We want to add a portable inverter generator on wheels to the range, for tradespeople who work where there is no mains and for households that want a spare supply. It should run one full 16 A, 230 V, 50 Hz socket's worth of load continuously. Two appliances get plugged in at once, so two type F sockets (CEE 7/3), plus something to charge a 12 V battery and a phone. The current has to be clean enough for electronics. Three hours at full load on one fill, please. It must start with no battery, because these things sit in a shed all winter.

It travels in a van, in a rack bay 650 mm long, 400 mm wide and 600 mm high, and it mustn't drip petrol on the way. Dry weight 32 kg at most. People will lift it by hand with the tank full, so whatever they lift by must hold one and a half times that weight. One person should also be able to tow it walking upright, over paving and a bit of gravel, without it knocking their heels. It works outdoors in rain (IP23) and from -15 to 40 °C, and it gets knocked about in frost. Owners should be able to check and top up the oil without tools.

Think 30,000 a year at a middle price: not the cheapest on the shelf, but no luxuries. We have the usual set-up for outdoor power equipment: assembly and test lines, machining, welding, presswork, painting and plastics moulding. Regular suppliers do castings, forgings, extrusions, rubber, springs, electronics and complete engines. Use whatever suits.

# The design

**What the load asks of the engine**

1. *Power.* 16 A at 230 V is 3.68 kW, so I rate the output at 3.8 kW. With losses in alternator and inverter, the engine must give about 4.6 kW.

2. *A fast engine with an inverter.* A plain 50 Hz alternator ties a two-pole set to 3000 rpm. There, 4.6 kW needs 14.6 Nm, which from 174 cc means a mean pressure of 1.06 MPa, too much for a small air-cooled engine. At about 5000 rpm it needs 8.8 Nm and 0.63 MPa. The inverter also lets the speed fall at light load. The alternator gives 340 V unloaded, so the DC link stands at 340 × √2 = 480 V; the bridges are rated 1200 V.

3. *Fuel.* At about 21% overall efficiency, 3.8 kW burns some 2 L/h. Three hours need 6 L; I give the tank about 7 L.

**Stacking it inside the rack bay**

4. *Tank on top.* Beside the engine, 7 L in a tank 360 mm long and 250 mm high would be 78 mm thick, and would take the 344 mm width past 400. On top, petrol runs down by itself: the carburettor's inlet lies 48 mm under the tank's floor, so no pump is needed.

5. *Cylinder leaned 40 degrees.* Upright, the valve cover would reach 336 mm above the ground, and the tank's floor is at 335. Leaned, it leaves room for a bright aluminium heat shield with 14 mm of air above it.

6. *One air path, front to rear.* Air enters 15 front slots (78 cm²), passes the inverter's fins, then the fan, cylinder and muffler, and leaves at the rear. The coolest part gets the coolest air. I estimate 0.09 m³/s and a rise of 46 K, which carries off about 4.8 kW. A duct round the muffler and a soft lip seal keep most of the hot air from turning back into the case. The lip leans outward and lands about 3 mm outside the rear cover's cells; leaning inward, it would cross the outermost ones and leak there.

**A case that is also the handle**

7. *Two shells on a stiff base.* A tube frame would take about 4 m of 25 × 1.5 mm steel, 3.5 kg, and still need a skin round it; that would put the 28.5 kg set on its 32 kg limit. Instead, two 3 mm shells meet on the centre line and form the carrying handle. Three shoulder bolts a side take the load to the base, which carries engine, inverter, axles and feet.

8. *Handle strength.* Dry mass and 5.3 kg of petrol weigh about 330 N; one and a half times that is 500 N. On a 200 mm span that bends the hollow 36 × 28 mm bar with 25 Nm, or about 14 MPa. Impact-grade PP yields near 25 MPa and stays tough in frost.

**Towing**

9. *Two sliding tubes beside the tank.* The tank's upper part narrows to 142 mm to let them pass. They are 19 × 1.5 mm aluminium, 436 mm long, and draw out 250 mm. A 150 N lift bends each with 75 N × 268 mm = 20 Nm: 60 MPa in plain tube and under 90 MPa at the lock button's hole.

10. *Why only 250 mm.* Drawn 400 mm, the tubes would leave their rear bearing, the cross member; tubes long enough to stay in it wouldn't fit in the case when stowed. Two-stage tubes would reach, but need more locks and add play. One stage loses the tow, as the check shows, so two-stage tubes must replace it. Their draw is to be found by walking with a mock-up, and their bending and the room they take from the tank worked out from that.

11. *Wheels of 104 mm.* They tuck under the shell's rear pad, 6 mm above the tread. Three rubber feet stop the set from rolling.

**Petrol, rain and mains in one box**

12. *One knob for fuel, ignition and choke.* A separate tap can be left open in the van. Here OFF stops the engine and shuts the fuel; ON is at 60 degrees and CHOKE at 110.

13. *A vent that shuts.* The cap's vent closes with a quarter turn, and a relief valve opens at 7 kPa so that a warm tank can't build up more. A rubber collar round the neck sheds spills outside the case.

14. *Openings under 12.5 mm.* The inlet slots are 9 mm high and the rear cells 10 mm across. A hood behind the panel covers the mains terminals, with the fuel valve outside it. Each cell between the base's ribs has a drain. So has the narrow strip behind the last rib, which would otherwise hold water or petrol up to 14 mm deep.

15. *Oil hatch.* Two thumb screws open it, in front of the filler.

**How the pieces are made**

At 30,000 a year, moulds and dies pay for most pieces.

- Shells, covers, panel holder, wheels: injection-moulded PP, with even walls, draft and cored bosses. The side covers' screw slots point at the middle, to take up scatter in shrinkage.
- Base: PP-GF30; steel sleeves or bolt shoulders take the clamping, so the plastic doesn't creep.
- Muffler cover, fan, shroud, rope guide, cross member: PA6-GF30, for heat or stiffness.
- Air duct: PPS-GF40. Its seal: silicone.
- Tank: blow-moulded HDPE, with round corners and a beaded floor. The filler neck is moulded apart and welded on, as a blown one would come out too thin for a thread.
- Fuel cap, knobs and grips: PA6. Wetted seals: NBR. Feet and handle sleeve: EPDM.
- Control panel and inverter brackets: stamped steel. Heat shield: stamped aluminium. Axles: cold-headed. Pull tubes: sawn and drilled.
- Inverter tray: die-cast aluminium with fins; the board is potted in it.

**Bought**

Engine with alternator and igniter, recoil starter, muffler with spark arrestor, power module, sockets, rotary switch, meter, 12 V breaker and outlet, USB charger, fuel gauge, isolators and fasteners.

**Order of assembly**

1. Fit sleeves, feet, axles and square nuts to the base.
2. Bolt on the potted inverter, then the engine with muffler, fan, duct, shield and isolators.
3. Bolt on the right shell. Put in tank and pull handle together, as the handle lies astride the tank. Close and bolt on the left shell; screw the shells to the cross member and to each other.
4. Fit sleeve, tank cover, collar and cap.
5. Fit the panel holder, connect leads and hoses, and close the panel.
6. Fit muffler cover, side covers, starter grip and hatch, then the wheels. Test for leaks, insulation and output.

**Check against the brief**

- *16 A at 230 V, 50 Hz, clean current:* rated 3.8 kW, 16.5 A; to be tested hot.
- *Outlets:* met; two type F, one 12 V, one USB.
- *Three hours:* 3.5 h estimated; to be tested.
- *Start without a battery:* met, by a pull rope.
- *Rack bay:* met; 574 × 344 × 539 mm, handle stowed.
- *32 kg dry:* met, at 28.5 kg.
- *Lifting at 1.5 times the weight:* carrying handle to be tested; its sum covers the bar only, not its roots or the seam. Drawn pull grip missed: 500 N bends each tube with 250 N × 268 mm = 67 Nm, or 200 MPa, and 6063-T6 can yield from 170 MPa. The two-stage tubes must be sized for that load too. The hand recess in the muffler cover, with its screws and lugs, is still to be worked out for lifting.
- *Towing upright:* missed. With the hand at 750 mm the case tips 32 degrees, and the grip stands right above its lower front edge, so it can knock the heels. Item 10 gives the cure.
- *Paving:* to be tested. *Gravel:* missed; tipped, the case clears the ground by about 4 mm. The wheels' tapered bores also leave 0.3 to 0.6 mm of play. The axle must move back to the case's rear lower edge, which dips as the set tips, and carry larger wheels, sized by towing a full set on gravel, with feet taller by what the wheels gain in radius, or the case stays as low. That alters base, rear pad and the muffler cover's lowest screws, and uses some of the 76 mm the bay leaves in length and the 61 mm in height.
- *No drips in the van:* to be tested, with knob at OFF and vent shut.
- *IP23:* openings are small enough; rain to be tested.
- *-15 to 40 °C and frost knocks:* to be tested. After a hot stop no fan blows, and the muffler's can, at up to 350 °C, stands 9 mm from the duct. Tank, duct and inverter need temperature measurements on the first set.
- *Oil without tools:* met; the hatch has thumb screws, and its 98 × 68 mm opening gives fingers room round the filler's 28 mm cap.
- *Middle price at 30,000 a year:* processes suit the volume; not costed. Moulds, bought parts and assembly must be priced before release.
- The side cover's warp isn't worked out, and is to be measured on first mouldings.

To the buyer: the model that follows still has the short handle and the small wheels, with the axle not yet moved back and the feet not yet made taller. Both hold up its release, because as drawn it can catch the heels of whoever tows it, scrape on gravel, and bend its drawn pull tubes if lifted by them.

design.py (build123d, millimetres) builds the pieces and their assembly, and ends with product, the parts list, where each made piece names the folder of its shop programs. Its other words: bodies: what moves as one, the first standing still; joins: how the copies of a body hold; joints: a tree, each at 0 in the pose drawn; flexible: thin and springy; stops: copies that meet at the end of a range; couples: gears, screws, belts and cables; springs: their two ends; cables: drawn only; order: each copy with the way it comes from, and how far; show: about six seconds of the product at work; comes_out: pulls right out; bends: pressed aside as the other moves; carries: the load of its use; yearly: how many are made in a year; spec: the ratings, loads, sizes and flows of such a product. Part 1 of 4:

FILE: design.py
"""Portable inverter generator, 3.8 kW, 230 V. The control end faces -y, the starter side +x."""
import math
from functools import cache

from build123d import *


WALL = 3  # of the case's mouldings
THIN = 2.5  # of the smaller mouldings
GAP = 0.5  # seams between them
SIDE, FRONT, TOP = Plane.YZ, Plane.XZ, Plane.XY  # heights run along +x, -y and +z
BOTH = (1, -1)
SPACER, AXLE_SPACER = (6.4, 10, WALL), (10.3, 14, 4)  # steel sleeves that take the bolts' clamp off the plastic: bore, diameter, length
SPACER_R, SHOULDER_R, SHOULDER_L = SPACER[1] / 2, 4, 7  # a shoulder does the same on the bolts of shells and feet

# Shells. An outline is a list of corners (u, v, radius)
PROFILE = [(-274, 470, 80), (-289, 66, 90), (-240, -5, 0), (235, -5, 0), (280, 66, 90), (280, 470, 80)]
RIM_X, SIDE_X, PAD_X, COVER_X = 130, 143, 158, 168
MOUTH_X = 117  # half width of the openings at both ends
SEAM_Z, SILL_Z, BROW_Z, DECK_Z = 33, 394, 445, 469  # base | holder | handle guide | tank cover; top of the case
ARCH = [(-246, 440, 113, 123), (-210, 477, 102, 119), (-174, 501, 83, 106), (-138, 520, 61, 89), (-102, 532, 39, 66), (-66, 537, 24, 38),
        (-30, 538, 20, 23), (6, 538, 20, 22), (42, 538, 20, 22), (78, 537, 22, 26), (114, 533, 32, 39), (150, 522, 56, 66),
        (186, 502, 90, 101), (222, 468, 110, 121), (258, 426, 113, 123)]  # the handle's rows: y, top, half width there and at the deck
HAND_HOLE = [(-70, 440, 0), (-58, 505, 12), (100, 505, 60), (146, 478, 20), (146, 440, 0)]
SLEEVE_Y, SLEEVE_SLOT = (-38, 50), 3
WAIST = (18, 508, 536, 11)  # the bar under the sleeve: half width, underside, top, radius
FILLER_MOUTH = [(-MOUTH_X, -310, 0), (MOUTH_X, -310, 0), (MOUTH_X, -244, 30), (68, -160, 100), (32, -110, 26), (0, -109, 0),
                (-32, -110, 26), (-68, -160, 100), (-MOUTH_X, -244, 30)]
REAR_MOUTH = [(-MOUTH_X, -10, 0), (MOUTH_X, -10, 0), (MOUTH_X, SILL_Z, 0), (0, SILL_Z + 1.5, 0), (-MOUTH_X, SILL_Z, 0)]
SHOULDER = [(-135, 480, 0), (-96, 430, 4), (90, 430, 4), (132, 480, 0)]
FRONT_PAD = [(-300, 350, 0), (-208, 350, 5), (-184, 305, 5), (-184, 199, 5), (-208, 154, 5), (-300, 154, 0)]
REAR_PAD = [(300, 358, 0), (220, 358, 8), (191, 243, 60), (219, 110, 5), (300, 110, 0)]
SCOOPS = [(221, 320), (204, 255), (217, 190)]
SKIRT = [(-300, -20, 0), (300, -20, 0), (300, SEAM_Z, 0), (-76, SEAM_Z, 20), (-104, 20, 20), (-195, 20, 40), (-228, SEAM_Z, 20), (-300, SEAM_Z, 0)]  # the base's share of the side
SIDE_WINDOW = [(-172, 335, 15), (165, 335, 15), (165, 170, 15), (110, 80, 15), (-172, 80, 15)]
HANDLE_SCREWS = [(-100, 493), (-55, 521), (67, 521), (178, 482)]
BASE_BOLTS = [(-215, 52), (53, SEAM_Z), (183, 52)]
POST_X, POST_T = 132, 4  # where the shells bear on the base's posts
GAUGE = (56, 104)
SPRUE = (30, 372)  # each shell is gated on a hollow boss behind its cover
DECK_STEP = (38, -60, 110, 1.5)  # the sunk field on the left deck: from x, between two y, depth

# Side covers
COVER = [(-265, 461, 71), (-156, 461, 18), (-122, 433, 8), (116, 433, 14), (134, 461, 18), (268, 461, 76), (268, 360, 4), (218, 360, 10),
         (189, 243, 60), (212, 130, 10), (166, 100, 50), (152, 48, 18), (-80, 48, 30), (-122, 25, 30), (-244, 27, 20), (-280, 72, 70),
         (-276, 153, 4), (-207, 153, 6), (-183, 199, 6), (-183, 305, 6), (-207, 351, 6), (-269, 351, 4)]
COVER_BEVEL = 13
COVER_SCREWS = [(-210, 412), (200, 412), (-229, 90), (154, 118)]
COVER_SLOT, COVER_MIDDLE = (7.5, 5.5), (-21, 258)  # the screws' slots point at the middle, and take up the scatter of shrinkage
FLUTES = [[(8, 442, 4), (58, 442, 4), (164, 378, 4), (177, 352, 4), (148, 352, 4)], [(44, 381, 4), (74, 381, 4), (215, 290, 4), (205, 258, 4), (58, 350, 4)],
          [(-176, 190, 4), (-140, 202, 4), (-41, 131, 4), (-32, 107, 4), (-64, 107, 4)], [(-170, 144, 4), (-136, 144, 4), (-5, 40, 4), (-50, 40, 4), (-160, 117, 4)]]
BAND = [(-165, 446, 2), (-147, 446, 2), (205, 234, 2), (205, 205, 2)]
WEDGE = [(-118, 211, 1), (-92, 227, 1), (126, 41, 1), (117, 41, 1)]
DISH, DISH_X, BEAD_X = (-143, 254), 141, 169  # the starter's dish: centre, floor, rim
GRIP_LEAN, STARTER_H = 11, 27
GUIDE_SCREW = 15  # rope guide's screws from the rope
HOOK_R, HOOK_L = 57.5, 12  # the trim ring's hooks
HATCH = (5, 115, 95, 195)  # y0, y1, z0, z1
HATCH_SCREWS = [(60, 103), (60, 187)]

# Ends
LUG_X = 103
HOLDER_SCREWS = [(375, 269), (132, 274), (46, 258)]  # z, and how far from the middle the head seats
REAR_SCREWS = [(372, 269), (214, 269), (56, 258)]
CLIP, WAVE = 0.6, 0.5  # strip of the clip nuts and of the wave washers
SLOT_Z, SLOT_PITCH, SLOT_W = 122, 16, 9
GRILLE_Y, EXHAUST = 286, (0, 200)

# Control panel: places are x, z
PANEL_Y, PANEL_T = 264, 1.21
RECESS, PANEL = (-101, 101, 139, 366), (-92, 92, 149, 355)
PANEL_SCREWS = [(x, z) for x in (-82.5, 82.5) for z in (160, 344)]
KNOB, METER, BREAKER, ROCKER, RESET = (-46, 298), (36, 311), (6, 262), (39, 262), (72, 262)
DC_SOCKET, USB, EARTH = (44, 227), (44, 179), (72, 177)
SOCKETS, SOCKET_HOLES = [(-57, 190), (-2, 190)], 38
PANEL_R, WINDOW_R = 10, 0.6
HOOD = [(-68, 155, 3), (68, 155, 3), (86, 174, 3), (86, 327, 3), (64, 349, 3), (-12, 349, 3), (-12, 240, 3), (-86, 226, 3), (-86, 174, 3)]
SWITCH_WINDOW = (-78, -19, 264, 332)  # the fuel valve stays outside the hood, whose roof sheds a leak to the left
LUG_TURNS, LUG_T, NUT_H = (90, 125), 1, 6  # the earth bolt's two ring terminals, and the flange nuts that lock it
METER_CUT, ROCKER_CUT, DC_CUT, USB_CUT = (68, 52), (13, 19.2), (24, 20), (20, 20)
SWITCH_SCREWS = [(17 * math.cos(math.radians(a)), 17 * math.sin(math.radians(a))) for a in (30, 150, 270)]
LID_HINGE, FLAP_HINGE = (30, 11), (18, 3)  # above the outlet's middle, and out from the panel
SOCKET_H, KNOB_H, SPINDLE_H, KNOB_ON, KNOB_CHOKE = 10, 21, 11, 60, 110
VALVE_H, NIPPLE = -38, 24
TABS = {"switch": (-26, [(18, 5), (18, -5)]), "socket": (-30, [(-9.5, 0), (9.5, 0), (0, -13)]), "meter": (-20, [(x, -15) for x in (-20, -10, 0, 10, 20)]),
        "breaker": (-30, [(0, 3), (0, -12)]), "reset": (-18, [(-2.5, 0), (2.5, 0)]), "economy": (-12.5, [(0, 0), (0, 6)]), "dc": (-22, [(-6, 0), (6, 0)]),
        "usb": (-24, [(-5, 0), (5, 0)]), "rectifier": (-11, [(9, 9), (-9, -9), (9, -9), (-9, 9)])}  # each fitting's back, and its blade terminals

# Pull handle
TUBE_X, TUBE_Z, TUBE_D, TUBE_WALL = 86, 424, 19.05, 1.5
TUBE_Y, PEG_Y = (-262, 174), -250
GRIP_Y, GRIP_X, GRIP_H = (-272, -236), 103, 14
GRIP_SCREWS = [(-55, -254), (55, -254)]
BUTTON_Y, BUTTON_TRAVEL = -259.5, 3.5
BUSH_Y, BUSH_X, BUSH_L = -100, 112, 24  # the cross member: place, ends, length of its bushes
BRIDGE_Z, SPIGOT_R, SPIGOT_L = (451, 461), 5, 8  # it bridges the tank, and its spigots sit in sockets of the shells
PRONG_Y, KEY = -224, (96, 110, TUBE_Z - 6, TUBE_Z + 6)  # each shell's fork grips a key beside the guide's sleeve
TRAVEL = 250
TUBE_HOLES = [(PEG_Y, 5), (BUSH_Y + BUSH_L / 2 + TRAVEL + 2, 4)]  # y and diameter, for the grip's pegs and the stop pin
LOCK_D, LOCK_STAND, LOCK_LEAN = 8, 4.5, 45  # the snap button in the right tube leans inward
LOCK_Y = GRIP_Y[1] + TRAVEL - LOCK_D / 2 - 0.5  # it springs out in front of the guide as the stop pins land
SPRING_D, SPRING_WIRE, SPRING_L = 10, 0.8, 25

# Filler and tank
NECK_Y, NECK_R, NECK_Z, NECK_PITCH = -184, 22, 519, 5
CAP_RIM_Z, THREAD_Z, CAP_Z = 491, 503, 523
THREAD_H, THREAD_PLAY = 2, 0.75  # the play leaves 0.3 when petrol has swollen the neck by 2%
CAP_BORE, CAP_NUT_Z = NECK_R + THREAD_H + THREAD_PLAY, (500, THREAD_Z + NECK_PITCH / 2, 512)  # the cap's threaded ring: foot, waist, weld
VENT_R, VENT_PAD = 8.2, 3.1
VENT_STOP = (-VENT_R * math.sqrt(0.5), VENT_R * math.sqrt(0.5))  # midway between where the two pads stand at the ends of a quarter turn
RELIEF, RELIEF_D = (-VENT_STOP[0], -VENT_STOP[1]), 3.6
CAP_SEAL = (2 * CAP_BORE, 2, [((0, 0), 34)])  # diameter, thickness, holes
VENT_SEAL = (27, 2, [((0, 0), 6), ((VENT_R, 0), 2.5), (VENT_STOP, 2 * VENT_PAD), (RELIEF, 2 * VENT_PAD)])
TRAY_Z, DRUM_Z, DRUM_RIM = 455, 484, 2
TRAY_GATE_Y = -110  # a flat on the tank cover's rear edge keeps its gate 1 clear of the shells
TRAY_SCREWS = [(-68, -224, BROW_Z - 1), (68, -224, BROW_Z - 1), (0, -122, 514)]  # x, y, top of the lug
TANK_Y, TANK_Z, TANK_X = (-213, 150), (341, 406, 448), (122, 71)  # ends; floor, ledge, top; half widths
TANK_LUGS, TANK_LUG_Z = {1: (-150, -30, 90), -1: (-150, 90)}, 374
BEADS, BEAD_H, TANK_DRAFT = (-176, -104, -32, 64), 6, 1  # across the floor, to stiffen it; the first is the sump
OUTLET, TANK_HOLE = (-97, BEADS[0]), 12  # left of the inverter and of all terminals
TANK_FACES = (TANK_Z[0] - BEAD_H - OUTLET[0] * math.tan(math.radians(TANK_DRAFT)), 447.1)  # at the outlet and at the gauge
BLOW_HOLE, SPIGOT_Y, STUB_Z = (0, 395), 156, 456  # x, z in the rear wall; the ends of the stubs that plug and neck are welded to

# Base and running gear
AXLE_Y, AXLE_D, AXLE_X = 215, 12, 136
WHEEL_R, WHEEL_X, WHEEL_W, RIM_R = 52, 146, 24, 46
HUB_L, STUD_L, COLLAR_AF, COLLAR_H, JOURNAL_R = 17, 17, 17, WHEEL_X - AXLE_X, AXLE_D / 2 - 0.05
GROOVE_D, GROOVE, AXLE_END = 11.5, (COLLAR_H + HUB_L + 0.3, COLLAR_H + HUB_L + 1.4), 31  # for a DIN 471 circlip
CAP_GATE_X = 13.4  # a flat on the hub cap's bead keeps its gate 0.6 clear of the wheel
FLOOR_Z, AXLE_RIBS = 12, 25
FEET = [(-88, -192), (88, -192), (0, 66)]
OIL_DRAIN, DRAIN_D = (0, 30), 8
DRAINS = [(x, y) for x in (-90, 0, 55, 88) for y in (-138, -91, -30, 30, 115, 180, 215)] + [(0, -228), (0, 235)]  # one in each cell between the ribs, and one behind the last

# Engine and inverter
CRANK, CYLINDER_LEAN = (25, 150), 40
MOUNTS, MOUNT_Z, MOUNT_H, ENGINE_FOOT = [(x, y) for x in (-60, 110) for y in (-45, 130)], 30, 20, 11
SHROUD = [(-98, -98, 96), (98, -98, 96), (98, 60, 96), (66, 138, 12), (-66, 138, 12), (-98, 60, 96)]  # about the crank, the cylinder along v
SHROUD_BOLTS, SHROUD_H = [(28, -105), (109, 0), (-109, 0)], 84
ENGINE_Y, ROTOR_H, FAN_BOLT_R, RECOIL_R, REEL_R = (4, 120), 42, 28, 86, 60
DUCT, DUCT_Y = [(-112, 116, 96, 304), (-80, 80, 104, 296)], 266
DUCT_R, DUCT_LIP, DUCT_SEAL_W, DUCT_SEAL_H = 25, 11, 8, 18  # the muffler cover presses the seal's lip to 17
PEGS, PEG_R = [(s * (DUCT[1][1] - 5.8), EXHAUST[1] + z) for s in BOTH for z in (-65, 65)], 1.75
COWL, COWL_R, COWL_T, AIR_WINDOW = (-70, 70, 10, 168), 26, 1.5, (-60, 60, 60, 133)  # the cowl shuts in barrel and head
HEAD_V, INLET_V, PORT_V, PLUG_V, ROCKER_V, BORE_W = 124, 156, 146, 140, 186, -61  # along the cylinder; its axis behind the engine's face
PORT_Y, PORT_FLANGE, HEADER_R = 122, 5, 11
SHIELD, SHIELD_R, SHIELD_Z, SHIELD_T, SHIELD_HOLE = (-122, 10, 2, 150), 10, 320, 0.91, 5.5
SHIELD_SCREWS = [(x, y) for x in (-100, -3) for y in (17, 112)]
IGNITER, IGNITER_SCREWS = (60, 84, 38, 86, CRANK[1] + 75, CRANK[1] + 97), [(72, 31), (72, 93)]
DUCT_BOLTS, MUFFLER_BOLTS = [(-25, 84), (75, 84), (25, 316)], [(0, 111), (50, 111)]
INVERTER, SINK, SINK_H = (18, -200, 106), (216, 140), 32
FIN_H, BOARD_Z, BOARD, BOARD_T, BOARD_HOLE, BRIDGE_H = 20, 10, (202, 126), 1.6, 3.4, 5.5
BOARD_SCREWS = [(u, v) for u in (-94, 0, 94) for v in (-56, 56)]
MODULE, LINK_BRIDGE = (10, -30), (-65, 20)  # the power parts lie under the board, on the tray's floor
MODULE_SCREWS = [(MODULE[0] - 35, MODULE[1]), (MODULE[0] + 35, MODULE[1]), LINK_BRIDGE]
POWER_PINS, SIGNAL_PINS = [(MODULE[0] + u, MODULE[1] - 14) for u in (-21, -7, 7, 21)], [(MODULE[0] + 2.54 * k, MODULE[1] + 14) for k in range(10)]
BRIDGE_PINS = [(LINK_BRIDGE[0] + 7.5 * k, LINK_BRIDGE[1] + 18) for k in range(-2, 3)]
STATOR_PINS, OUTPUT_PINS = [(LINK_BRIDGE[0] + 8.8 * k, 54) for k in (-1, 0, 1)], [(67 + 8.8 * k, 54) for k in (0, 1)]
STEPPER_PINS, PANEL_PINS = [(-26 + 4.2 * k, 56) for k in range(5)], [(10 + 4.2 * k, 56) for k in range(6)]
LINK_CAPS, CAP_D, CHOKE, POT_Z = [(u, v) for u in (-82, -45) for v in (0, -37)], 35, (72, -28), SINK_H - 2
STATOR_LEADS = [3.6 * k for k in range(-2, 3)]
LEAD_EXIT, FUEL_INLET = -CYLINDER_LEAN, (32, 152, 35)  # where the stator's leads leave the shroud; the carburettor's nipple
BRACKET_U, BRACKET_V, BRACKET_T, BRACKET_W, BRACKET_FOOT, BRACKET_END = 80, (-36, -6, 24), 3.04, 28, 15, 10


def outline(corners, inset=0):
    """A closed line through corners (u, v, radius), moved inward by inset."""
    points = [Vector(u, v) for u, v, _ in corners]
    sense = math.copysign(1, sum(a.cross(b).Z for a, b in zip(points, points[1:] + points[:1])))
    bends = []
    for k, (point, (_, _, r)) in enumerate(zip(points, corners)):
        a, b = (point - points[k - 1]).normalized(), (points[(k + 1) % len(points)] - point).normalized()
        turn = math.atan2(a.cross(b).Z, a.dot(b))
        point += Vector(-a.Y - b.Y, a.X + b.X) * (sense * inset / (1 + a.dot(b)))
        r = max(r - inset * math.copysign(1, sense * turn), min(r, 4) / 2) if r else 0
        reach = r * abs(math.tan(turn / 2))
        bends.append((point - a * reach, point + (b - a).normalized() * r * (1 / math.cos(turn / 2) - 1), point + b * reach))
    edges = []
    for bend, after in zip(bends, bends[1:] + bends[:1]):
        edges += [Edge.make_three_point_arc(*bend)] if bend[0] != bend[2] else []
        edges.append(Edge.make_line(bend[2], after[0]))
    return Wire(edges)


def rect(u0, u1, v0, v1, r=0):
    return [(u0, v0, r), (u1, v0, r), (u1, v1, r), (u0, v1, r)]


def about(u, v, wide, high, r=0):
    return rect(u - wide / 2, u + wide / 2, v - high / 2, v + high / 2, r)


def blend(plane, *levels):
    """A ruled solid through levels (height, outline)."""
    return Solid.make_loft([plane.offset(h) * line for h, line in levels], ruled=True)


def prism(plane, corners, *levels):
    """A drafted extrusion of an outline through levels (height, inset)."""
    return blend(plane, *((h, outline(corners, inset)) for h, inset in levels))


def turned(*section):
    """A solid of revolution about z, from the corners (radius, z) of its section."""
    return Solid.revolve(Face(Wire.make_polygon([(r, 0, z) for r, z in section])), 360, Axis.Z)


def boss(plane, at, *levels):
    """A round, drafted feature through levels (height, radius)."""
    return plane * Pos(*at) * turned((0, levels[0][0]), *((r, h) for h, r in levels), (0, levels[-1][0]))


def rod(plane, at, r, h0, h1):
    return boss(plane, at, (h0, r), (h1, r))


def block(x0, x1, y0, y1, z0, z1):
    return Solid.make_box(x1 - x0, y1 - y0, z1 - z0, Plane((x0, y0, z0)))


def end_edges(builder, axis, end=-1):
    return builder.faces().sort_by(axis)[end].outer_wire().edges()


def both(half):
    return half + half.mirror(SIDE)


def ring_of(r, count, start=0):
    return [Vector(r, 0).rotate(Axis.Z, start + 360 * k / count) for k in range(count)]


# ---------------------------------------------------------------- shells
# A function ..._body(t) gives a moulding's outer form, moved inward by t.
@cache
def case_body(t):
    """The right half of the case, without the handle."""
    with BuildPart() as body:
        add(prism(SIDE, PROFILE, (0, t), (RIM_X, 2.3 + t), (SIDE_X - t, 7 + 0.7 * t)))
        fillet(end_edges(body, Axis.X), 2 - t / 3)
    return body.part


@cache
def arch_body(t):
    """The right half of the carrying handle, which flares into the deck at both ends."""
    sections = []
    for k, row in enumerate(ARCH):
        before, after = ARCH[max(k - 1, 0)], ARCH[min(k + 1, len(ARCH) - 1)]
        top, crest, foot = (row[i] - t * math.hypot(1, (after[i] - before[i]) / (after[0] - before[0])) for i in (1, 2, 3))
        low = 395 + t
        corners = [(-5, low, 0), (crest + (foot - crest) * (top - low) / max(top - DECK_Z, 40), low, 0), (crest, top - 0.05 * crest, 10 - t), (-5, top + 0.25, 0)]
        sections.append(FRONT.offset(-row[0]) * outline(corners))
    with BuildPart() as arch:
        add(Solid.make_loft(sections))
        add(block(0, 135, -300, 300, 432 - t, 550), mode=Mode.INTERSECT)
    return arch.part


def waist_body(t, y0, y1):
    """The right half of the handle's bar, under the sleeve."""
    wide, low, top, r = WAIST
    return prism(FRONT, [(0, top + 0.3 - t, 0), (wide - t, top - t, r - t), (wide - t, low + t, r - t), (0, low - 0.3 + t, 0)], (-y1, 0), (-y0, 0))


@cache
def shell_body(side, t):
    with BuildPart() as handle:
        add(arch_body(t))
        add(prism(SIDE, HAND_HOLE, (-1, -t), (13 - 0.4 * t, -0.3 - t), (23 - t, -7 - 0.6 * t), (140, -14 - t)), mode=Mode.SUBTRACT)
        add(prism(SIDE, rect(*SLEEVE_Y, 490, 550), (-1, -t), (30, -0.4 - t)), mode=Mode.SUBTRACT)
        add(waist_body(t, SLEEVE_Y[0] - 5, SLEEVE_Y[1] + 5))
    with BuildPart() as facet:  # the shoulder is rounded off between the cover's lobes
        add(prism(SIDE, SHOULDER, (107 - t, 1 - t), (150, -t)))
        add(rod(FRONT, (80, 392), 78 - t, -150, 150), mode=Mode.SUBTRACT)
    with BuildPart() as pads:
        add([prism(SIDE, pad, (135, t - 0.3), (PAD_X - t, 0.3 + t)) for pad in (FRONT_PAD, REAR_PAD)])
        add(prism(SIDE, PROFILE, (134, 9.3 + t), (SIDE_X + 1 - 0.3 * t, 9.5 + t), (PAD_X + 2 - t, 21 + 0.4 * t)), mode=Mode.INTERSECT)
        add([prism(SIDE, rect(y, 320, z - 13, z + 13, 12), (PAD_X - 4 - t, 5 - 0.5 * t), (PAD_X + 1 - t, -1 - 0.5 * t)) for y, z in SCOOPS], mode=Mode.SUBTRACT)
        if side > 0:
            add(boss(SIDE, DISH, (130, 80.5 + t), (PAD_X + 1, 81 + t)), mode=Mode.SUBTRACT)
    with BuildPart() as body:
        add(case_body(t))
        add(facet.part, mode=Mode.SUBTRACT)
        if side < 0:
            x, y0, y1, deep = DECK_STEP
            add(prism(SIDE, rect(y0, y1, DECK_Z - deep - 0.7, 490), (x - t, -t), (125, -1.5 - t)), mode=Mode.SUBTRACT)
        add(handle.part)
        add(pads.part)
        add(boss(SIDE, SPRUE, (135, 10.5 - t), (PAD_X - t, 9.5 - t)))
        add([boss(SIDE, at, (WALL - 1.2 * t, 6.3 + 0.7 * t), (130, 9.5 + 0.7 * t)) for at in HANDLE_SCREWS], mode=Mode.SUBTRACT)
        add([boss(SIDE, at, (POST_X + WALL - t, 10.5 + t), (SIDE_X + 1, 11 + t)) for at in BASE_BOLTS], mode=Mode.SUBTRACT)
        add(boss(SIDE, (BUSH_Y, TUBE_Z), (BUSH_X + WALL - t, 5.5 + t), (SIDE_X + 1, 6 + t)), mode=Mode.SUBTRACT)
    return body.part


def lug_faces():
    """Each lug for a clip nut at the ends: its z, the y of its outer face, and the way outward."""
    front = [(z, WALL + CLIP + WALL * (k == 0) - seat, -1) for k, (z, seat) in enumerate(HOLDER_SCREWS)]  # the guide's ears lie under the top pair
    return front + [(z, seat - WALL - CLIP, 1) for z, seat in REAR_SCREWS]

def lug(place, length, root=9):
    """A drafted rib that takes a clip nut: the screw lies on z; toward +x the rib widens to its root."""
    with BuildPart() as rib:
        add(blend(SIDE, *((x, outline(rect(-half, half, -WALL, 0), 0.0095 * (9 - x))) for x, half in ((-8, 9), (9, 9), (length, root)))))
        add(prism(TOP, [(-9, -3.6, 0), (3.3, -3.3, 3.2), (3.3, 3.3, 3.2), (-9, 3.6, 0)], (-6, 0), (3, 0)), mode=Mode.SUBTRACT)
    return place * rib.part


def place(at, z_dir=(0, 0, 1), x_dir=None):
    return Plane(origin=at, x_dir=x_dir, z_dir=z_dir).location

def shell(side):
    with BuildPart() as inside:
        add([lug(place((LUG_X, y, z), (0, out, 0), (1, 0, 0)), PAD_X - LUG_X, 9 if k else 27) for k, (z, y, out) in enumerate(lug_faces())])  # the first bears the pull handle
        add([boss(SIDE, at, (SIDE_X - 10, 5.8), (SIDE_X - 1, 6)) for at in COVER_SCREWS])
        for y in TANK_LUGS[side]:  # pockets for the tank's bushes
            add(prism(SIDE, about(y, TANK_LUG_Z, 51, 37, 11), (126, 0.2), (SIDE_X - 1, 0)))
            add(prism(SIDE, about(y, TANK_LUG_Z, 46, 32, 8.5), (125, -0.15), (SIDE_X - WALL, 0)), mode=Mode.SUBTRACT)
        mouth = BUSH_X - SPIGOT_L + GAP  # crossed webs carry the socket for the cross member
        add([prism(SIDE, web, (mouth + 1, 0), (SIDE_X, -0.35)) for web in (rect(BUSH_Y - 1, BUSH_Y + 1, TUBE_Z - 14, DECK_Z), about(BUSH_Y, TUBE_Z, 60, 2))])
        add(boss(SIDE, (BUSH_Y, TUBE_Z), (mouth, 8.1), (BUSH_X + 1, 8.3)))
        add(boss(SIDE, (BUSH_Y, TUBE_Z), (mouth - 1, SPIGOT_R + 3), (mouth + 2, SPIGOT_R + 0.25), (BUSH_X, SPIGOT_R + 0.1)), mode=Mode.SUBTRACT)
        add([prism(SIDE, rect(PRONG_Y - 1.2, PRONG_Y + 1.2, TUBE_Z - 20, top), (x, 0), (SIDE_X, -0.4)) for x, top in ((100, BROW_Z), (KEY[1], DECK_Z))])
        add(prism(SIDE, rect(PRONG_Y - 5, PRONG_Y + 5, *KEY[2:]), (99, -2.5), (102, -0.25), (KEY[1] + 1, -0.15)), mode=Mode.SUBTRACT)  # the fork for the guide's key
        add(shell_body(side, 1), mode=Mode.INTERSECT)
    with BuildPart() as skirt:
        add(prism(SIDE, SKIRT, (100, -0.5), (150, 0.1)))
        add(boss(SIDE, BASE_BOLTS[1], (POST_X - 1, 13.2), (SIDE_X + 1, 13.4)), mode=Mode.SUBTRACT)
    with BuildPart() as half:
        add(shell_body(side, 0))
        add(shell_body(side, WALL), mode=Mode.SUBTRACT)
        add(prism(TOP, FILLER_MOUTH, (-10, 0), (560, 0)), mode=Mode.SUBTRACT)
        add([prism(FRONT, REAR_MOUTH, (-300, 0), (-220, 0)), block(-1, MOUTH_X, -250, 250, -10, 10)], mode=Mode.SUBTRACT)
        add(block(-1, SLEEVE_SLOT, *SLEEVE_Y, WAIST[1] - 1, WAIST[1] + WALL + 1), mode=Mode.SUBTRACT)  # for the sleeve's lips
        add(inside.part)
        add(skirt.part, mode=Mode.SUBTRACT)
        with BuildSketch(SIDE.offset(SIDE_X - WALL - 0.1)):
            add(Face(outline(SIDE_WINDOW)))
            with Locations((AXLE_Y, WHEEL_R)):
                Circle(11)
            with Locations(DISH):
                Circle(52 if side > 0 else 20)
        extrude(amount=WALL + 1, mode=Mode.SUBTRACT)
        add([rod(SIDE, at, 2.75, -1, WALL + 1) for at in HANDLE_SCREWS], mode=Mode.SUBTRACT)
        add([rod(SIDE, at, SHOULDER_R + 0.2, POST_X - 1, SIDE_X) for at in BASE_BOLTS], mode=Mode.SUBTRACT)
        add(rod(SIDE, (BUSH_Y, TUBE_Z), 2.6, BUSH_X - 1, SIDE_X), mode=Mode.SUBTRACT)
        add([rod(SIDE, at, 3, SIDE_X - 11, SIDE_X + 1) for at in COVER_SCREWS], mode=Mode.SUBTRACT)  # for M5 inserts
    return half.part


@cache
def make_right_shell():
    with BuildPart() as shelf:  # for the tank cover's rear screw
        add(lug(Pos(*TRAY_SCREWS[2]), 80))
        add(arch_body(1) + block(-20, 5, -150, -100, 500, 520), mode=Mode.INTERSECT)
    with BuildPart() as half:
        add(shell(1))
        add(shelf.part)
        add(rod(TOP, GAUGE, 15, DECK_Z - 8, DECK_Z + 2), mode=Mode.SUBTRACT)
    return half.part


@cache
def make_left_shell():
    return shell(-1).mirror(SIDE)


def make_handle_sleeve():
    """Slit underneath: it is opened over the bar, and its two barbed lips are pushed into the slot between the shells."""
    (wide, low, top, r), (y0, y1) = WAIST, SLEEVE_Y
    section = rect(-wide, wide, low, top, r)
    with BuildPart() as sleeve:
        with BuildSketch(*[FRONT.offset(-y) for y in range(y0 + 9, y1 - 8, 5)]):  # ribs under the fingers
            add(Face(outline(section, -3.4)))
            split(bisect_by=Plane.ZX.offset(low + r + 1), keep=Keep.BOTTOM)
        extrude(amount=1.25, both=True)
        with BuildSketch(FRONT.offset(GAP - y1)):
            add(Face(outline(section, -2.4)))
        extrude(amount=y1 - y0 - 2 * GAP)
        add(prism(FRONT, section, (-y1, -3.2), (-y0, -3.2)) & prism(SIDE, rect(y0 + 7, y1 - 7, (low + top) / 2, top + 9, 4), (-30, 0), (30, 0)))  # pad under the palm
        add(both(waist_body(0, y0, y1)), mode=Mode.SUBTRACT)
        lips = [(s * x, low + z, 0) for s in BOTH for x, z in ((SLEEVE_SLOT, -1), (SLEEVE_SLOT, WALL), (SLEEVE_SLOT + 0.8, WALL), (SLEEVE_SLOT - 0.8, WALL + 3))[::s]]
        add(prism(FRONT, lips, (GAP - y1, 0), (-y0 - GAP, 0)))
        add(block(-0.75, 0.75, y0, y1, low - 5, low + 7), mode=Mode.SUBTRACT)
    return sleeve.part


def make_level_window():
    return turned((0, 2.8), (17.5, 2.8), (18, 3.5), (21, 3.5), (21.48, 1.8), (21.5, 0), (14.9, 0), (14.9, -3.1), (15.35, -3.2), (14.4, -6), (13.4, -6), (13.2, 0.6), (0, 0.6))


# ---------------------------------------------------------------- side covers
DISH_PLANE = Plane(origin=(0, *DISH), x_dir=Vector(0, 1, 0).rotate(Axis.X, GRIP_LEAN), z_dir=(1, 0, 0))
HOOKS = [DISH_PLANE.rotated((45 - GRIP_LEAN + 90 * k, 0, 0)) for k in range(4)]


@cache
def cover_body(side, t):
    face = COVER_X - t
    with BuildPart() as body:
        add(prism(SIDE, COVER, (SIDE_X - t / 3, t), (SIDE_X + 4 - 0.3 * t, 0.04 + t), (face, COVER_BEVEL + 0.6 * t)))
        if t == 0:
            fillet(end_edges(body, Axis.X), 3)
        for flute, deep in [(f, 3.5) for f in FLUTES] + [(BAND, 2)] + [(WEDGE, 1.5)] * (side > 0):
            add(prism(SIDE, flute, (face - deep, deep - 0.4 * t), (face + 1, -1 - 0.4 * t)), mode=Mode.SUBTRACT)
        add(prism(SIDE, rect(-22, 12, 427, 450, 2), (SIDE_X + 6 - t, 1 - t), (COVER_X + 1, -t)), mode=Mode.SUBTRACT)  # notch to prise it off
        if side > 0:
            add(boss(SIDE, DISH, (SIDE_X - t / 3, 80 - t), (PAD_X - 0.4 * t, 79.5 - t), (BEAD_X - t, 66 - 0.4 * t)))
        else:
            add(prism(SIDE, rect(*HATCH, 12), (face - WALL, -0.5 - t), (face + 1, -0.6 - t)), mode=Mode.SUBTRACT)
        add([boss(SIDE, at, (SIDE_X + WALL - t, 7 + t), (face - 2, 8 + t), (face + 1, 11 + t)) for at in COVER_SCREWS], mode=Mode.SUBTRACT)
    return body.part


def dish_body(t):
    return boss(SIDE, DISH, (DISH_X - t, 38 + 0.6 * t), (DISH_X + 6 - 0.4 * t, 46 + t), (BEAD_X - 2, 51.5 + t), (BEAD_X + 1 - 0.6 * t, 51.6 + t))


def cover(side):
    with BuildPart() as skin:
        add(cover_body(side, 0))
        add(cover_body(side, WALL), mode=Mode.SUBTRACT)
        with BuildSketch(SIDE.offset(SIDE_X - 1)):
            for y, z in COVER_SCREWS:
                with Locations((y, z)):
                    SlotOverall(*COVER_SLOT, rotation=math.degrees(math.atan2(z - COVER_MIDDLE[1], y - COVER_MIDDLE[0])))
        extrude(amount=WALL + 3, mode=Mode.SUBTRACT)
    return skin.part


@cache
def make_side_cover():
    screws = [(0, s * GUIDE_SCREW) for s in BOTH]
    with BuildPart() as part:
        add(cover(1))
        add(dish_body(WALL))
        add([boss(DISH_PLANE, at, (DISH_X - 12, 3.4), (DISH_X - 1, 3.6)) for at in screws])
        add([prism(hook, rect(HOOK_R + 1.9, HOOK_R + 4, -5, 5), (BEAD_X - HOOK_L, 0.1), (BEAD_X - 1, 0)) for hook in HOOKS])  # ledges for the trim's hooks
        add(dish_body(0), mode=Mode.SUBTRACT)
        add([prism(hook, rect(HOOK_R - 1, HOOK_R + 1.9, -4.3, 4.3), (BEAD_X - 4, 0), (BEAD_X + 1, 0)) for hook in HOOKS], mode=Mode.SUBTRACT)
        add([boss(DISH_PLANE, at, (DISH_X - 13, 1.42), (DISH_X + 1, 1.28)) for at in screws], mode=Mode.SUBTRACT)
        add(rod(SIDE, DISH, 7.3, DISH_X - 5, DISH_X + 1), mode=Mode.SUBTRACT)
    return part.part


@cache
def make_service_panel():
    y0, y1, z0, z1 = HATCH
    seat = COVER_X - WALL
    with BuildPart() as part:
        add(cover(-1))
        add(prism(SIDE, rect(y0 + 6, y1 - 6, z0 + 16, z1 - 16, 8), (seat - 4, 0), (seat + 1, 0)), mode=Mode.SUBTRACT)
        add([boss(SIDE, at, (seat - 9, 4.8), (seat - 1, 5)) for at in HATCH_SCREWS])
        add([rod(SIDE, at, 2.5, seat - 10, seat + 1) for at in HATCH_SCREWS], mode=Mode.SUBTRACT)  # for M4 inserts
    return part.part.mirror(SIDE)


def make_oil_hatch():
    y0, y1, z0, z1 = HATCH
    seat = COVER_X - WALL
    with BuildPart() as hatch:
        add(prism(SIDE, rect(*HATCH, 12), (seat, 0), (COVER_X - GAP, 0.03)))
        add(prism(SIDE, rect(y0 + 6, y1 - 6, z0 + 16, z1 - 16, 8), (seat - 5, 0.6), (seat, 0.4)))  # locating rim
        add(prism(SIDE, rect(y0 + 6, y1 - 6, z0 + 16, z1 - 16, 8), (seat - 6, 2), (seat, 2.2)), mode=Mode.SUBTRACT)
        add([rod(SIDE, at, 2.25, seat - 1, COVER_X) for at in HATCH_SCREWS], mode=Mode.SUBTRACT)
    return hatch.part.mirror(SIDE)


def make_trim_ring():
    with BuildPart() as trim:
        add(turned((51.6, 0), (62, 0), (61.95, 1.6), (60, 3), (53, 3), (51.8, 2)))
        with BuildSketch(FRONT):  # hooks
            Polygon((HOOK_R, 1), (HOOK_R + 0.25, -HOOK_L - 3), (HOOK_R + 1.3, -HOOK_L - 3), (HOOK_R + 2.55, -HOOK_L - 0.6), (HOOK_R + 2.55, -HOOK_L - 0.05),
                    (HOOK_R + 1.8, -HOOK_L - 0.05), (HOOK_R + 1.8, 1), align=None)
        hook = extrude(amount=4, both=True, mode=Mode.PRIVATE) & prism(TOP, about(HOOK_R, 0, 12, 8), (-HOOK_L - 4, 0.2), (1, 0))
        with PolarLocations(0, 4):
            add(hook)
    return trim.part


def make_rope_guide():
    with BuildPart() as guide:
        add(prism(TOP, about(0, 0, 20, 2 * GUIDE_SCREW + 12, 8), (0, 0), (WALL, 0.1)))
        add(turned((7.2, WALL), (9.6, WALL), (9.5, WALL + 6), (7.75, WALL + 6)))  # seat for the grip's stem
        add(boss(TOP, (0, 0), (-WALL, 6.9), (0, 7)))
        add(rod(TOP, (0, 0), 5.5, -WALL, WALL) - Solid.make_torus(5.6, WALL + 0.05), mode=Mode.SUBTRACT)  # the rope's eye, rounded on both faces
        add([rod(TOP, (0, s * GUIDE_SCREW), 2, -1, WALL + 1) for s in BOTH], mode=Mode.SUBTRACT)
    return guide.part


def starter_grip_body(t):
    """A T-shaped cup, whose stem takes the rope's knot."""
    with BuildPart() as body:
        add(prism(TOP, about(0, 0, 26, 78, 5), (12 + t, 3.5 + 0.6 * t), (16 + 0.3 * t, 0.2 + t), (STARTER_H - 3, t), (STARTER_H + t, t)))
        add(boss(TOP, (0, 0), (t, 7 - t), (16, 8.5 - t)))
    return body.part


def make_starter_grip():
    with BuildPart() as grip:
        add(starter_grip_body(0))
        add(starter_grip_body(THIN), mode=Mode.SUBTRACT)
        add(rod(TOP, (0, 0), 2.3, -1, 4), mode=Mode.SUBTRACT)
    return grip.part


def make_grip_cap():
    plug = about(0, 0, 26 - 2 * THIN, 78 - 2 * THIN, THIN)
    with BuildPart() as cap:
        add(prism(TOP, about(0, 0, 26, 78, 5), (0, 0), (1, 0.05), (2, 1.8)))
        add(prism(TOP, plug, (-3.5, 0.4), (-2.3, -0.3), (-1.5, -0.04), (0, -0.04)))  # with a ring
        add(prism(TOP, plug, (-4, 1.8), (0, 1.9)), mode=Mode.SUBTRACT)
    return cap.part


# ---------------------------------------------------------------- ends
def inlet_slots():
    for row, end in enumerate((85, 101, 101, 101, 95)):
        z = SLOT_Z - SLOT_PITCH * row
        yield from (rect(x0, x1, z - SLOT_W / 2, z + SLOT_W / 2, 4.4) for x0, x1 in ((-end, -38), (-31, 31), (38, end)))


@cache
def holder_body(t):
    with BuildPart() as body:
        add(both(case_body(t)))
        add(prism(FRONT, rect(*RECESS, 18), (PANEL_Y - PANEL_T - t, 2 - t), (292, -t)), mode=Mode.SUBTRACT)
        add([boss(FRONT, (s * LUG_X, z), (seat - t, 7.8 + t), (292, 8.4 + t)) for z, seat in HOLDER_SCREWS for s in BOTH], mode=Mode.SUBTRACT)
    return body.part


def hood_body(t):
    """A box behind the panel; its back leans forward, clear of the tank."""
    with BuildPart() as body:
        add(prism(FRONT, HOOD, (PANEL_Y - PANEL_T - 1 + t, t - THIN), (195, t - THIN + 1.2)))
        add(prism(SIDE, [(-280, 120, 0), (-200 - t, 120, 0), (-222 - t, 360, 0), (-280, 360, 0)], (-100, 0), (100, 0)), mode=Mode.INTERSECT)
    return body.part


def hood_mouth():
    """The hood is open below, where the leads come in."""
    wall = PANEL_T + WALL - PANEL_Y
    return prism(SIDE, [(wall, 145, 0), (-190, 145, 0), (-190, 206, 0), (wall, 178, 0)], (-95, 0), (95, 0))


@cache
def make_panel_holder():
    seat = PANEL_Y - PANEL_T
    with BuildPart() as brow:  # sheds rain over the recess
        add(prism(FRONT, rect(*RECESS, 18), (275.5, -4.2), (281.5, -3.9)))
        add(prism(FRONT, rect(*RECESS, 18), (275, -1.8), (282, -2.1)), mode=Mode.SUBTRACT)
        add(prism(FRONT, rect(-120, 120, 346, 380), (275, 0), (282, 0.2)), mode=Mode.INTERSECT)
    with BuildPart() as holder:
        add(holder_body(0))
        add(holder_body(WALL), mode=Mode.SUBTRACT)
        add(prism(FRONT, rect(-MOUTH_X, MOUTH_X, SEAM_Z, SILL_Z), (245, GAP + 0.2), (292, GAP - 0.3)), mode=Mode.INTERSECT)
        add([brow.part, hood_body(0) - hood_mouth()])
        add([boss(FRONT, at, (seat - 16, 4.5), (seat - 1, 4.8)) for at in PANEL_SCREWS])
        add([boss(FRONT, at, (seat - 17, 1.95), (seat + 1, 1.78)) for at in PANEL_SCREWS], mode=Mode.SUBTRACT)
        add([hood_body(THIN), prism(FRONT, rect(*SWITCH_WINDOW, 4), (seat - 4, 0), (seat + 1, 0))], mode=Mode.SUBTRACT)
        add([prism(FRONT, slot, (265, -0.2), (292, 0.2)) for slot in inlet_slots()], mode=Mode.SUBTRACT)
        add([rod(FRONT, (s * LUG_X, z), 3.3, h - 4, h + 1) for z, h in HOLDER_SCREWS for s in BOTH], mode=Mode.SUBTRACT)
    return holder.part


@cache
def muffler_cover_body(t):
    with BuildPart() as body:
        add(both(case_body(t)))
        add(prism(FRONT, rect(-90, 90, 92, 304, 22), (-270, t - 2), (t - GRILLE_Y, 4 + t)))
        add(prism(FRONT, rect(-55, 55, 325, 368, 12), (t - 252, 1.5 - t), (-290, -t)), mode=Mode.SUBTRACT)  # hand recess
        add([boss(FRONT, (s * LUG_X, z), (t - seat, 7.8 + t), (-290, 8.3 + t)) for z, seat in REAR_SCREWS for s in BOTH], mode=Mode.SUBTRACT)
    return body.part


@cache
def make_muffler_cover():
    with BuildPart() as part:
        add(muffler_cover_body(0))
        add(muffler_cover_body(WALL), mode=Mode.SUBTRACT)
        add(prism(FRONT, [(x, max(z, SEAM_Z), r) for x, z, r in REAR_MOUTH], (-245, GAP + 0.2), (-290, GAP - 0.3)), mode=Mode.INTERSECT)
        with BuildSketch(FRONT.offset(-GRILLE_Y - 1)):
            cells = [(13 * i + 6.5 * (j % 2), 11.5 * j) for j in range(-7, 8) for i in range(-5, 6 - j % 2)]
            with Locations(EXHAUST):
                Circle(24)
                with Locations(*[cell for cell in cells if math.hypot(*cell) > 33]):
                    RegularPolygon(5, 6, major_radius=False, rotation=30)
        extrude(amount=WALL + 2, mode=Mode.SUBTRACT)
        add([rod(FRONT, (s * LUG_X, z), 3.3, -h - 1, 4 - h) for z, h in REAR_SCREWS for s in BOTH], mode=Mode.SUBTRACT)
    return part.part


# ---------------------------------------------------------------- base and running gear
@cache
def base_body(t):
    with BuildPart() as body:
        add(blend(TOP, (FLOOR_Z + t, outline(rect(1 - SIDE_X, SIDE_X - 1, -249 - 0.5 * t, 243 + 0.5 * t, 12), t)),
                  (SEAM_Z - GAP + t / 3, outline(rect(-SIDE_X, SIDE_X, -263, 256, 12), t))))
        fillet(end_edges(body, Axis.Z, 0), 5 - t)
        add([boss(TOP, at, (FLOOR_Z - 1, 11.5 + t), (MOUNT_Z - WALL + t, 11 + t)) for at in MOUNTS], mode=Mode.SUBTRACT)
    return body.part


def post(y, z, face, wide, between, pad, reach):
    """An upright plate with a seat for a cross bolt, and two gussets that also keep a square nut from turning."""
    low, top = FLOOR_Z + 1, z + wide / 2
    with BuildPart() as part:
        add(prism(TOP, rect(face - POST_T + 0.1, face - 0.2, y - wide / 2, y + wide / 2), (low, 0.0095 * (low - z)), (top, 0.0095 * (top - z))))
        for s in BOTH:
            middle = y + s * (between / 2 + 1.25)
            add(blend(TOP, (low, outline(rect(face - reach, face - 2, middle - 1.25, middle + 1.25), 0.0095 * (low - z))),
                      (top - 2, outline(rect(face - 12.5, face - 2, middle - 1.25, middle + 1.25), 0.0095 * (top - 2 - z)))))
        add(boss(SIDE, (y, z), (face - 2, pad + 0.1), (face, pad)))
    return part.part


def nut_pocket(y, z):
    """Between a post's gussets: a rib that the square nut stands on, and two lips behind the nut."""
    low, back = FLOOR_Z + 1, POST_X - POST_T - 5.4
    rib = prism(TOP, rect(back + 1.5, POST_X - 2, y - 0.9, y + 0.9), (low, 0.0095 * (low - z)), (z - 5, 0))
    return [rib, *(prism(TOP, about(back - 1, y + s * 5, 2, 3), (low, 0.0095 * (low - z)), (z + 6, 0.05)) for s in BOTH)]


def bracket_bolts():
    return [(INVERTER[0] + s * BRACKET_U, INVERTER[1] - FIN_H - BRACKET_FOOT) for s in BOTH]

@cache
def make_base():
    floor = FLOOR_Z + WALL
    with BuildPart() as side_cuts:
        add(block(POST_X + 2, 150, -235, -60, 18, 40))
        add(prism(SIDE, SKIRT, (100, GAP), (150, GAP)), mode=Mode.SUBTRACT)
        add(rod(SIDE, BASE_BOLTS[1], 14, POST_X + 2, 150))
    with BuildPart() as posts:
        add([post(y, z, POST_X, 20, 10.4, 7, 19) for y, z in BASE_BOLTS])
        add([part for at in BASE_BOLTS for part in nut_pocket(*at)])
        add(post(AXLE_Y, WHEEL_R, AXLE_X, 32, AXLE_RIBS, 10, 48))
        add([rod(SIDE, at, SHOULDER_R + 0.2, POST_X - POST_T - 1, 140) for at in BASE_BOLTS] + [rod(SIDE, (AXLE_Y, WHEEL_R), AXLE_SPACER[1] / 2, 120, 140)], mode=Mode.SUBTRACT)
    with BuildPart() as base:
        add(base_body(0))
        add([block(-MOUTH_X, MOUTH_X, -263.5 + 1.7 * k, -250, SEAM_Z - GAP - 2.5 * (k + 1), SEAM_Z - GAP - 2.5 * k) for k in range(3)])  # stepped lip under the front
        add(base_body(WALL), mode=Mode.SUBTRACT)
        add([side_cuts.part, side_cuts.part.mirror(SIDE)], mode=Mode.SUBTRACT)
        add([posts.part, posts.part.mirror(SIDE)])
        ribs = [rect(x - 1, x + 1, -215, 235) for x in (-35, 35, 75)] + [rect(-SIDE_X + 2, SIDE_X - 2, y - 1, y + 1) for y in (-70, -10, 100, 160)]
        ribs += [rect(-125, 125, y - 1, y + 1) for y in (-165, -112)]
        for rib in ribs:
            add(prism(TOP, rib, (floor - 1, 0), (floor + 8, 0.15)))
        add([prism(TOP, about(0, AXLE_Y + s * (AXLE_RIBS / 2 + 1.25), 2 * SIDE_X - 4, 2.6), (floor - 1, 0), (floor + 14, 0.2)) for s in BOTH])  # from wheel to wheel
        add([prism(TOP, about(x, INVERTER[1] + SINK_H - 14, 2, 28), (floor - 1, -0.25), (INVERTER[2] - SINK[1] / 2 - 1, 0)) for x in (-55, 55)])  # rests for the inverter's rim
        holes = [(FEET, SHOULDER_R + 0.2), (bracket_bolts() + MOUNTS, SPACER_R), (DRAINS, DRAIN_D / 2), ([OIL_DRAIN], 13)]
        add([rod(TOP, at, r, 0, MOUNT_Z + 1 if at in MOUNTS else floor + 0.5) for places, r in holes for at in places], mode=Mode.SUBTRACT)
    return base.part


def make_foot():
    with BuildPart() as foot:
        add(turned((SHOULDER_R - 0.15, FLOOR_Z), (22, FLOOR_Z), (21.5, 0), (11, 0), (10.5, FLOOR_Z - 4), (SHOULDER_R - 0.15, FLOOR_Z - 4)))
        fillet(end_edges(foot, Axis.Z, 0), 1.5)
    return foot.part


def make_axle():
    """From the collar's seat on the base: M10 thread inward; hexagon, journal and clip groove outward."""
    root, (start, stop) = GROOVE_D / 2, GROOVE
    with BuildPart() as axle:
        add(boss(TOP, (0, 0), (-STUD_L, 4), (1 - STUD_L, 5), (0, 5), (0, JOURNAL_R), (AXLE_END - 0.6, JOURNAL_R), (AXLE_END, JOURNAL_R - 0.6)))
        with BuildSketch():
            RegularPolygon(COLLAR_AF / 2, 6, major_radius=False)
        extrude(amount=COLLAR_H)
        add(turned((root, start), (7, start), (7, stop), (root, stop)), mode=Mode.SUBTRACT)
    return axle.part


def wheel_body(t):
    pocket = [(23, -4.5, 2), (38.5, -10.5, 2), (38.5, 10.5, 2), (23, 4.5, 2)]
    with BuildPart() as body:
        add(boss(TOP, (0, 0), (-t, RIM_R - t), (WHEEL_W - 3 - t, RIM_R - 0.25 - t)))
        add(boss(TOP, (0, 0), (10, 21 - t), (WHEEL_W - t, 20 - t)))
        add(boss(TOP, (0, 0), (HUB_L - t, 14 + 0.8 * t), (WHEEL_W + 1, 14.1 + 0.8 * t)), mode=Mode.SUBTRACT)
        with PolarLocations(0, 8):
            add(prism(TOP, pocket, (14 - t, 2.5 - 0.7 * t), (WHEEL_W - 2 - t, -0.7 * t)), mode=Mode.SUBTRACT)
    return body.part


@cache
def make_wheel():
    with BuildPart() as wheel:
        add(wheel_body(0))
        add(wheel_body(THIN), mode=Mode.SUBTRACT)
        add(turned((41.5, WHEEL_W - 4), (RIM_R - 0.24, WHEEL_W - 4), (RIM_R - 0.3, WHEEL_W), (42.5, WHEEL_W)))  # rim
        add(turned((14.2, WHEEL_W - 2.6), (13.62, WHEEL_W - 2.6), (13.7, WHEEL_W - 1.6), (14.2, WHEEL_W - 0.2)))  # bead for the cap
        add(boss(TOP, (0, 0), (0.3, 8.8), (16, 9)))  # hub sleeve
        add(boss(TOP, (0, 0), (0, AXLE_D / 2 + 0.25), (18, AXLE_D / 2 + 0.09)), mode=Mode.SUBTRACT)
    return wheel.part


@cache
def make_tyre():
    with BuildPart() as tyre:
        add(turned((RIM_R, 0), (WHEEL_R - 2.5, 0), (WHEEL_R, 3), (WHEEL_R, WHEEL_W - 3), (WHEEL_R - 2.5, WHEEL_W), (RIM_R - 0.3, WHEEL_W), (RIM_R - 0.24, WHEEL_W - 4)))
        for start, z0, z1 in ((0, -1, WHEEL_W / 2 - 1.5), (6, WHEEL_W + 1, WHEEL_W / 2 + 1.5)):  # two staggered rows of tread
            with PolarLocations(WHEEL_R, 30, start):
                add(prism(TOP, about(0, 0, 3.6, 3), (z0, 0), (z1, 0.15)), mode=Mode.SUBTRACT)
    return tyre.part


def make_hub_cap():
    high = WHEEL_W - HUB_L
    with BuildPart() as cap:
        add(turned((0, high), (12.8, high), (13.5, high - 0.7), (13.55, high - 2.7), (13.97, high - 2.7), (14, 2), (13.4, 0), (12.3, 0), (12, high - 1.8), (0, high - 1.8)))
        add(prism(TOP, rect(CAP_GATE_X, 16, -6, 6), (-1, 0.03), (high, -0.05)), mode=Mode.SUBTRACT)
    return cap.part


# ---------------------------------------------------------------- tank and filler
@cache
def tray_body(t):
    well = [(s * x, y, r) for s in BOTH for x, y, r in ((109, -300, 0), (109, -242, 20), (62, -163, 60), (38, -136.5, 10))[::s]]
    with BuildPart() as hull:
        add(case_body(t))
        add(arch_body(t))
    with BuildPart() as body:
        add(both(hull.part))
        add(prism(TOP, well, (TRAY_Z - t, 1.5 - t), (545, -t)), mode=Mode.SUBTRACT)
        drum = [(-56, NECK_Y - 56, 55), (56, NECK_Y - 56, 55), (56, NECK_Y + 10, 6), (70, NECK_Y + 20, 0), (40, -125, 0), (-40, -125, 0), (-70, NECK_Y + 20, 0), (-56, NECK_Y + 10, 6)]
        add(prism(TOP, drum, (TRAY_Z - 5, t - 1.5), (DRUM_Z + DRUM_RIM - t, t)))
        add(boss(TOP, (0, NECK_Y), (DRUM_Z - t, 45.8 + 0.6 * t), (DRUM_Z + DRUM_RIM + 1, 46 + 0.6 * t)), mode=Mode.SUBTRACT)  # the collar's seat
        add(prism(TOP, [(-100, -232, 0), (0, -252, 0), (100, -232, 0), (0, -222, 0)], (BROW_Z - 5, t - 4), (TRAY_Z - t, t)))  # V-shaped nose
        add([boss(TOP, (x, y), (z + CLIP + THIN - t, 7 + t), (z + 22, 7.8 + t)) for x, y, z in TRAY_SCREWS], mode=Mode.SUBTRACT)
    return body.part


@cache
def make_tank_cover():
    with BuildPart() as tray:
        add(tray_body(0))
        add(tray_body(THIN), mode=Mode.SUBTRACT)
        add(prism(TOP, FILLER_MOUTH, (BROW_Z - 1 + CLIP, GAP + 0.3), (545, GAP - 0.3)), mode=Mode.INTERSECT)
        add([rod(TOP, (0, NECK_Y), 32, DRUM_Z - 4, DRUM_Z + 1), prism(TOP, rect(-40, 40, TRAY_GATE_Y, -100), (520, 0.1), (540, -0.1))], mode=Mode.SUBTRACT)
        add([rod(TOP, (x, y), 3.3, z, z + 5) for x, y, z in TRAY_SCREWS], mode=Mode.SUBTRACT)
    return tray.part


def coil(z, *section):
    """Nearly one turn of the filler's helix from height z, swept by the corners (radius, height above z) of a section."""
    face = Face(Wire.make_polygon([(r, 0, z + h) for r, h in section]))
    return Rot(0, 0, 45) * Solid.sweep(face, Edge.make_helix(NECK_PITCH, NECK_PITCH * 0.95, section[0][0], (0, 0, z)), is_frenet=True)


def thread(root, crest, z):
    sunk = root + 0.3 * math.copysign(1, root - crest)
    return coil(z, (sunk, -1.39), (crest, -0.5), (crest, 0.5), (sunk, 1.39))


@cache
def tank_body(t):
    floor, ledge, top = TANK_Z
    (wide, narrow), (front, rear) = TANK_X, TANK_Y
    section = [(-10, floor - 0.2, 0), (wide, floor + 2.2, 13), (wide, ledge - 2, 13), (narrow, ledge - 1, 4), (narrow, top - 1.2, 11), (-10, top + 0.2, 0)]
    with BuildPart() as half:
        add(prism(FRONT, section, (-rear - 5, t), (5 - front, t)))
        add(prism(TOP, [(-20, front - 0.4, 0), (130, front + 2.4, 0), (130, rear - 2.4, 0), (-20, rear + 0.4, 0)], (floor - 5, t), (top + 5, t)), mode=Mode.INTERSECT)
        fillet([edge for edge in end_edges(half, Axis.Y) + end_edges(half, Axis.Y, 0) if edge.center().X > 0], 8 - t)
        low, rise = floor - BEAD_H, math.tan(math.radians(TANK_DRAFT))
        ramp = [(-9, -1, 0), (wide - 15, -1, 0), (wide - 2.5, 14, 0), (wide - 2.5, 30, 0), (-9, 30, 0)]  # at the beads' ends
        for y in BEADS:
            bead = [(y + s * half, low + z, r) for s in BOTH for half, z, r in ((13, 0, 6), (21, 5.3, 6), (29, 6.8, 0), (29, 20, 0))[::s]]
            add(blend(SIDE, *((x, Pos(0, x * rise) * outline(bead, t)) for x in (-8, wide))) & Pos(0, 0, low) * prism(FRONT, ramp, (-rear, t), (-front, t)))
        split(bisect_by=SIDE)
    with BuildPart() as body:
        add(both(half.part))
        for side, places in TANK_LUGS.items():
            for y in places:
                with BuildPart() as ear:
                    add(prism(SIDE, about(y, TANK_LUG_Z, 40, 26, 8), (side * 110, t - 0.3), (side * (SIDE_X - 2 * WALL - t), 0.4 + t)))
                    fillet(end_edges(ear, Axis.X, -(side > 0)), 6 - t)
        fillet([edge for face in body.faces().filter_by(Axis.X) for wire in face.inner_wires() for edge in wire.edges()], 2 + t)  # the ears' roots
        add(boss(TOP, (0, NECK_Y), (top - 15, NECK_R + 4 - t), (top - 2 - 0.4 * t, NECK_R + 4 - t), (top + 3 - 0.4 * t, NECK_R - t), (STUB_Z + t, NECK_R - t)))
        stub = TANK_HOLE / 2 + WALL - t
        add(boss(FRONT, BLOW_HOLE, (-SPIGOT_Y - t, stub), (0.4 * t - rear - 3, stub), (0.4 * t - rear + 2, stub + 5), (10 - rear, stub + 5)))
    return body.part


@cache
def make_tank():
    with BuildPart() as tank:
        add(tank_body(0))
        add(tank_body(WALL), mode=Mode.SUBTRACT)
        add([rod(TOP, at, TANK_HOLE / 2, z - 8, z + 8) for at, z in zip((OUTLET, GAUGE), TANK_FACES)], mode=Mode.SUBTRACT)
    return tank.part


def make_filler_neck():
    """Moulded apart and welded on: blown with the tank, it would thin to under a millimetre."""
    r = NECK_R
    with BuildPart() as neck:
        add(turned((r - WALL, NECK_Z), (r - 2.4, STUB_Z), (r + 0.4, STUB_Z), (r + 0.45, STUB_Z - 4), (r + 2.6, STUB_Z - 4), (r + 2.6, STUB_Z + 1), (r, STUB_Z + 3), (r, NECK_Z)))
        add([thread(r, r + THREAD_H, THREAD_Z + 1.55 + k * NECK_PITCH) for k in range(2)])
    return neck.part
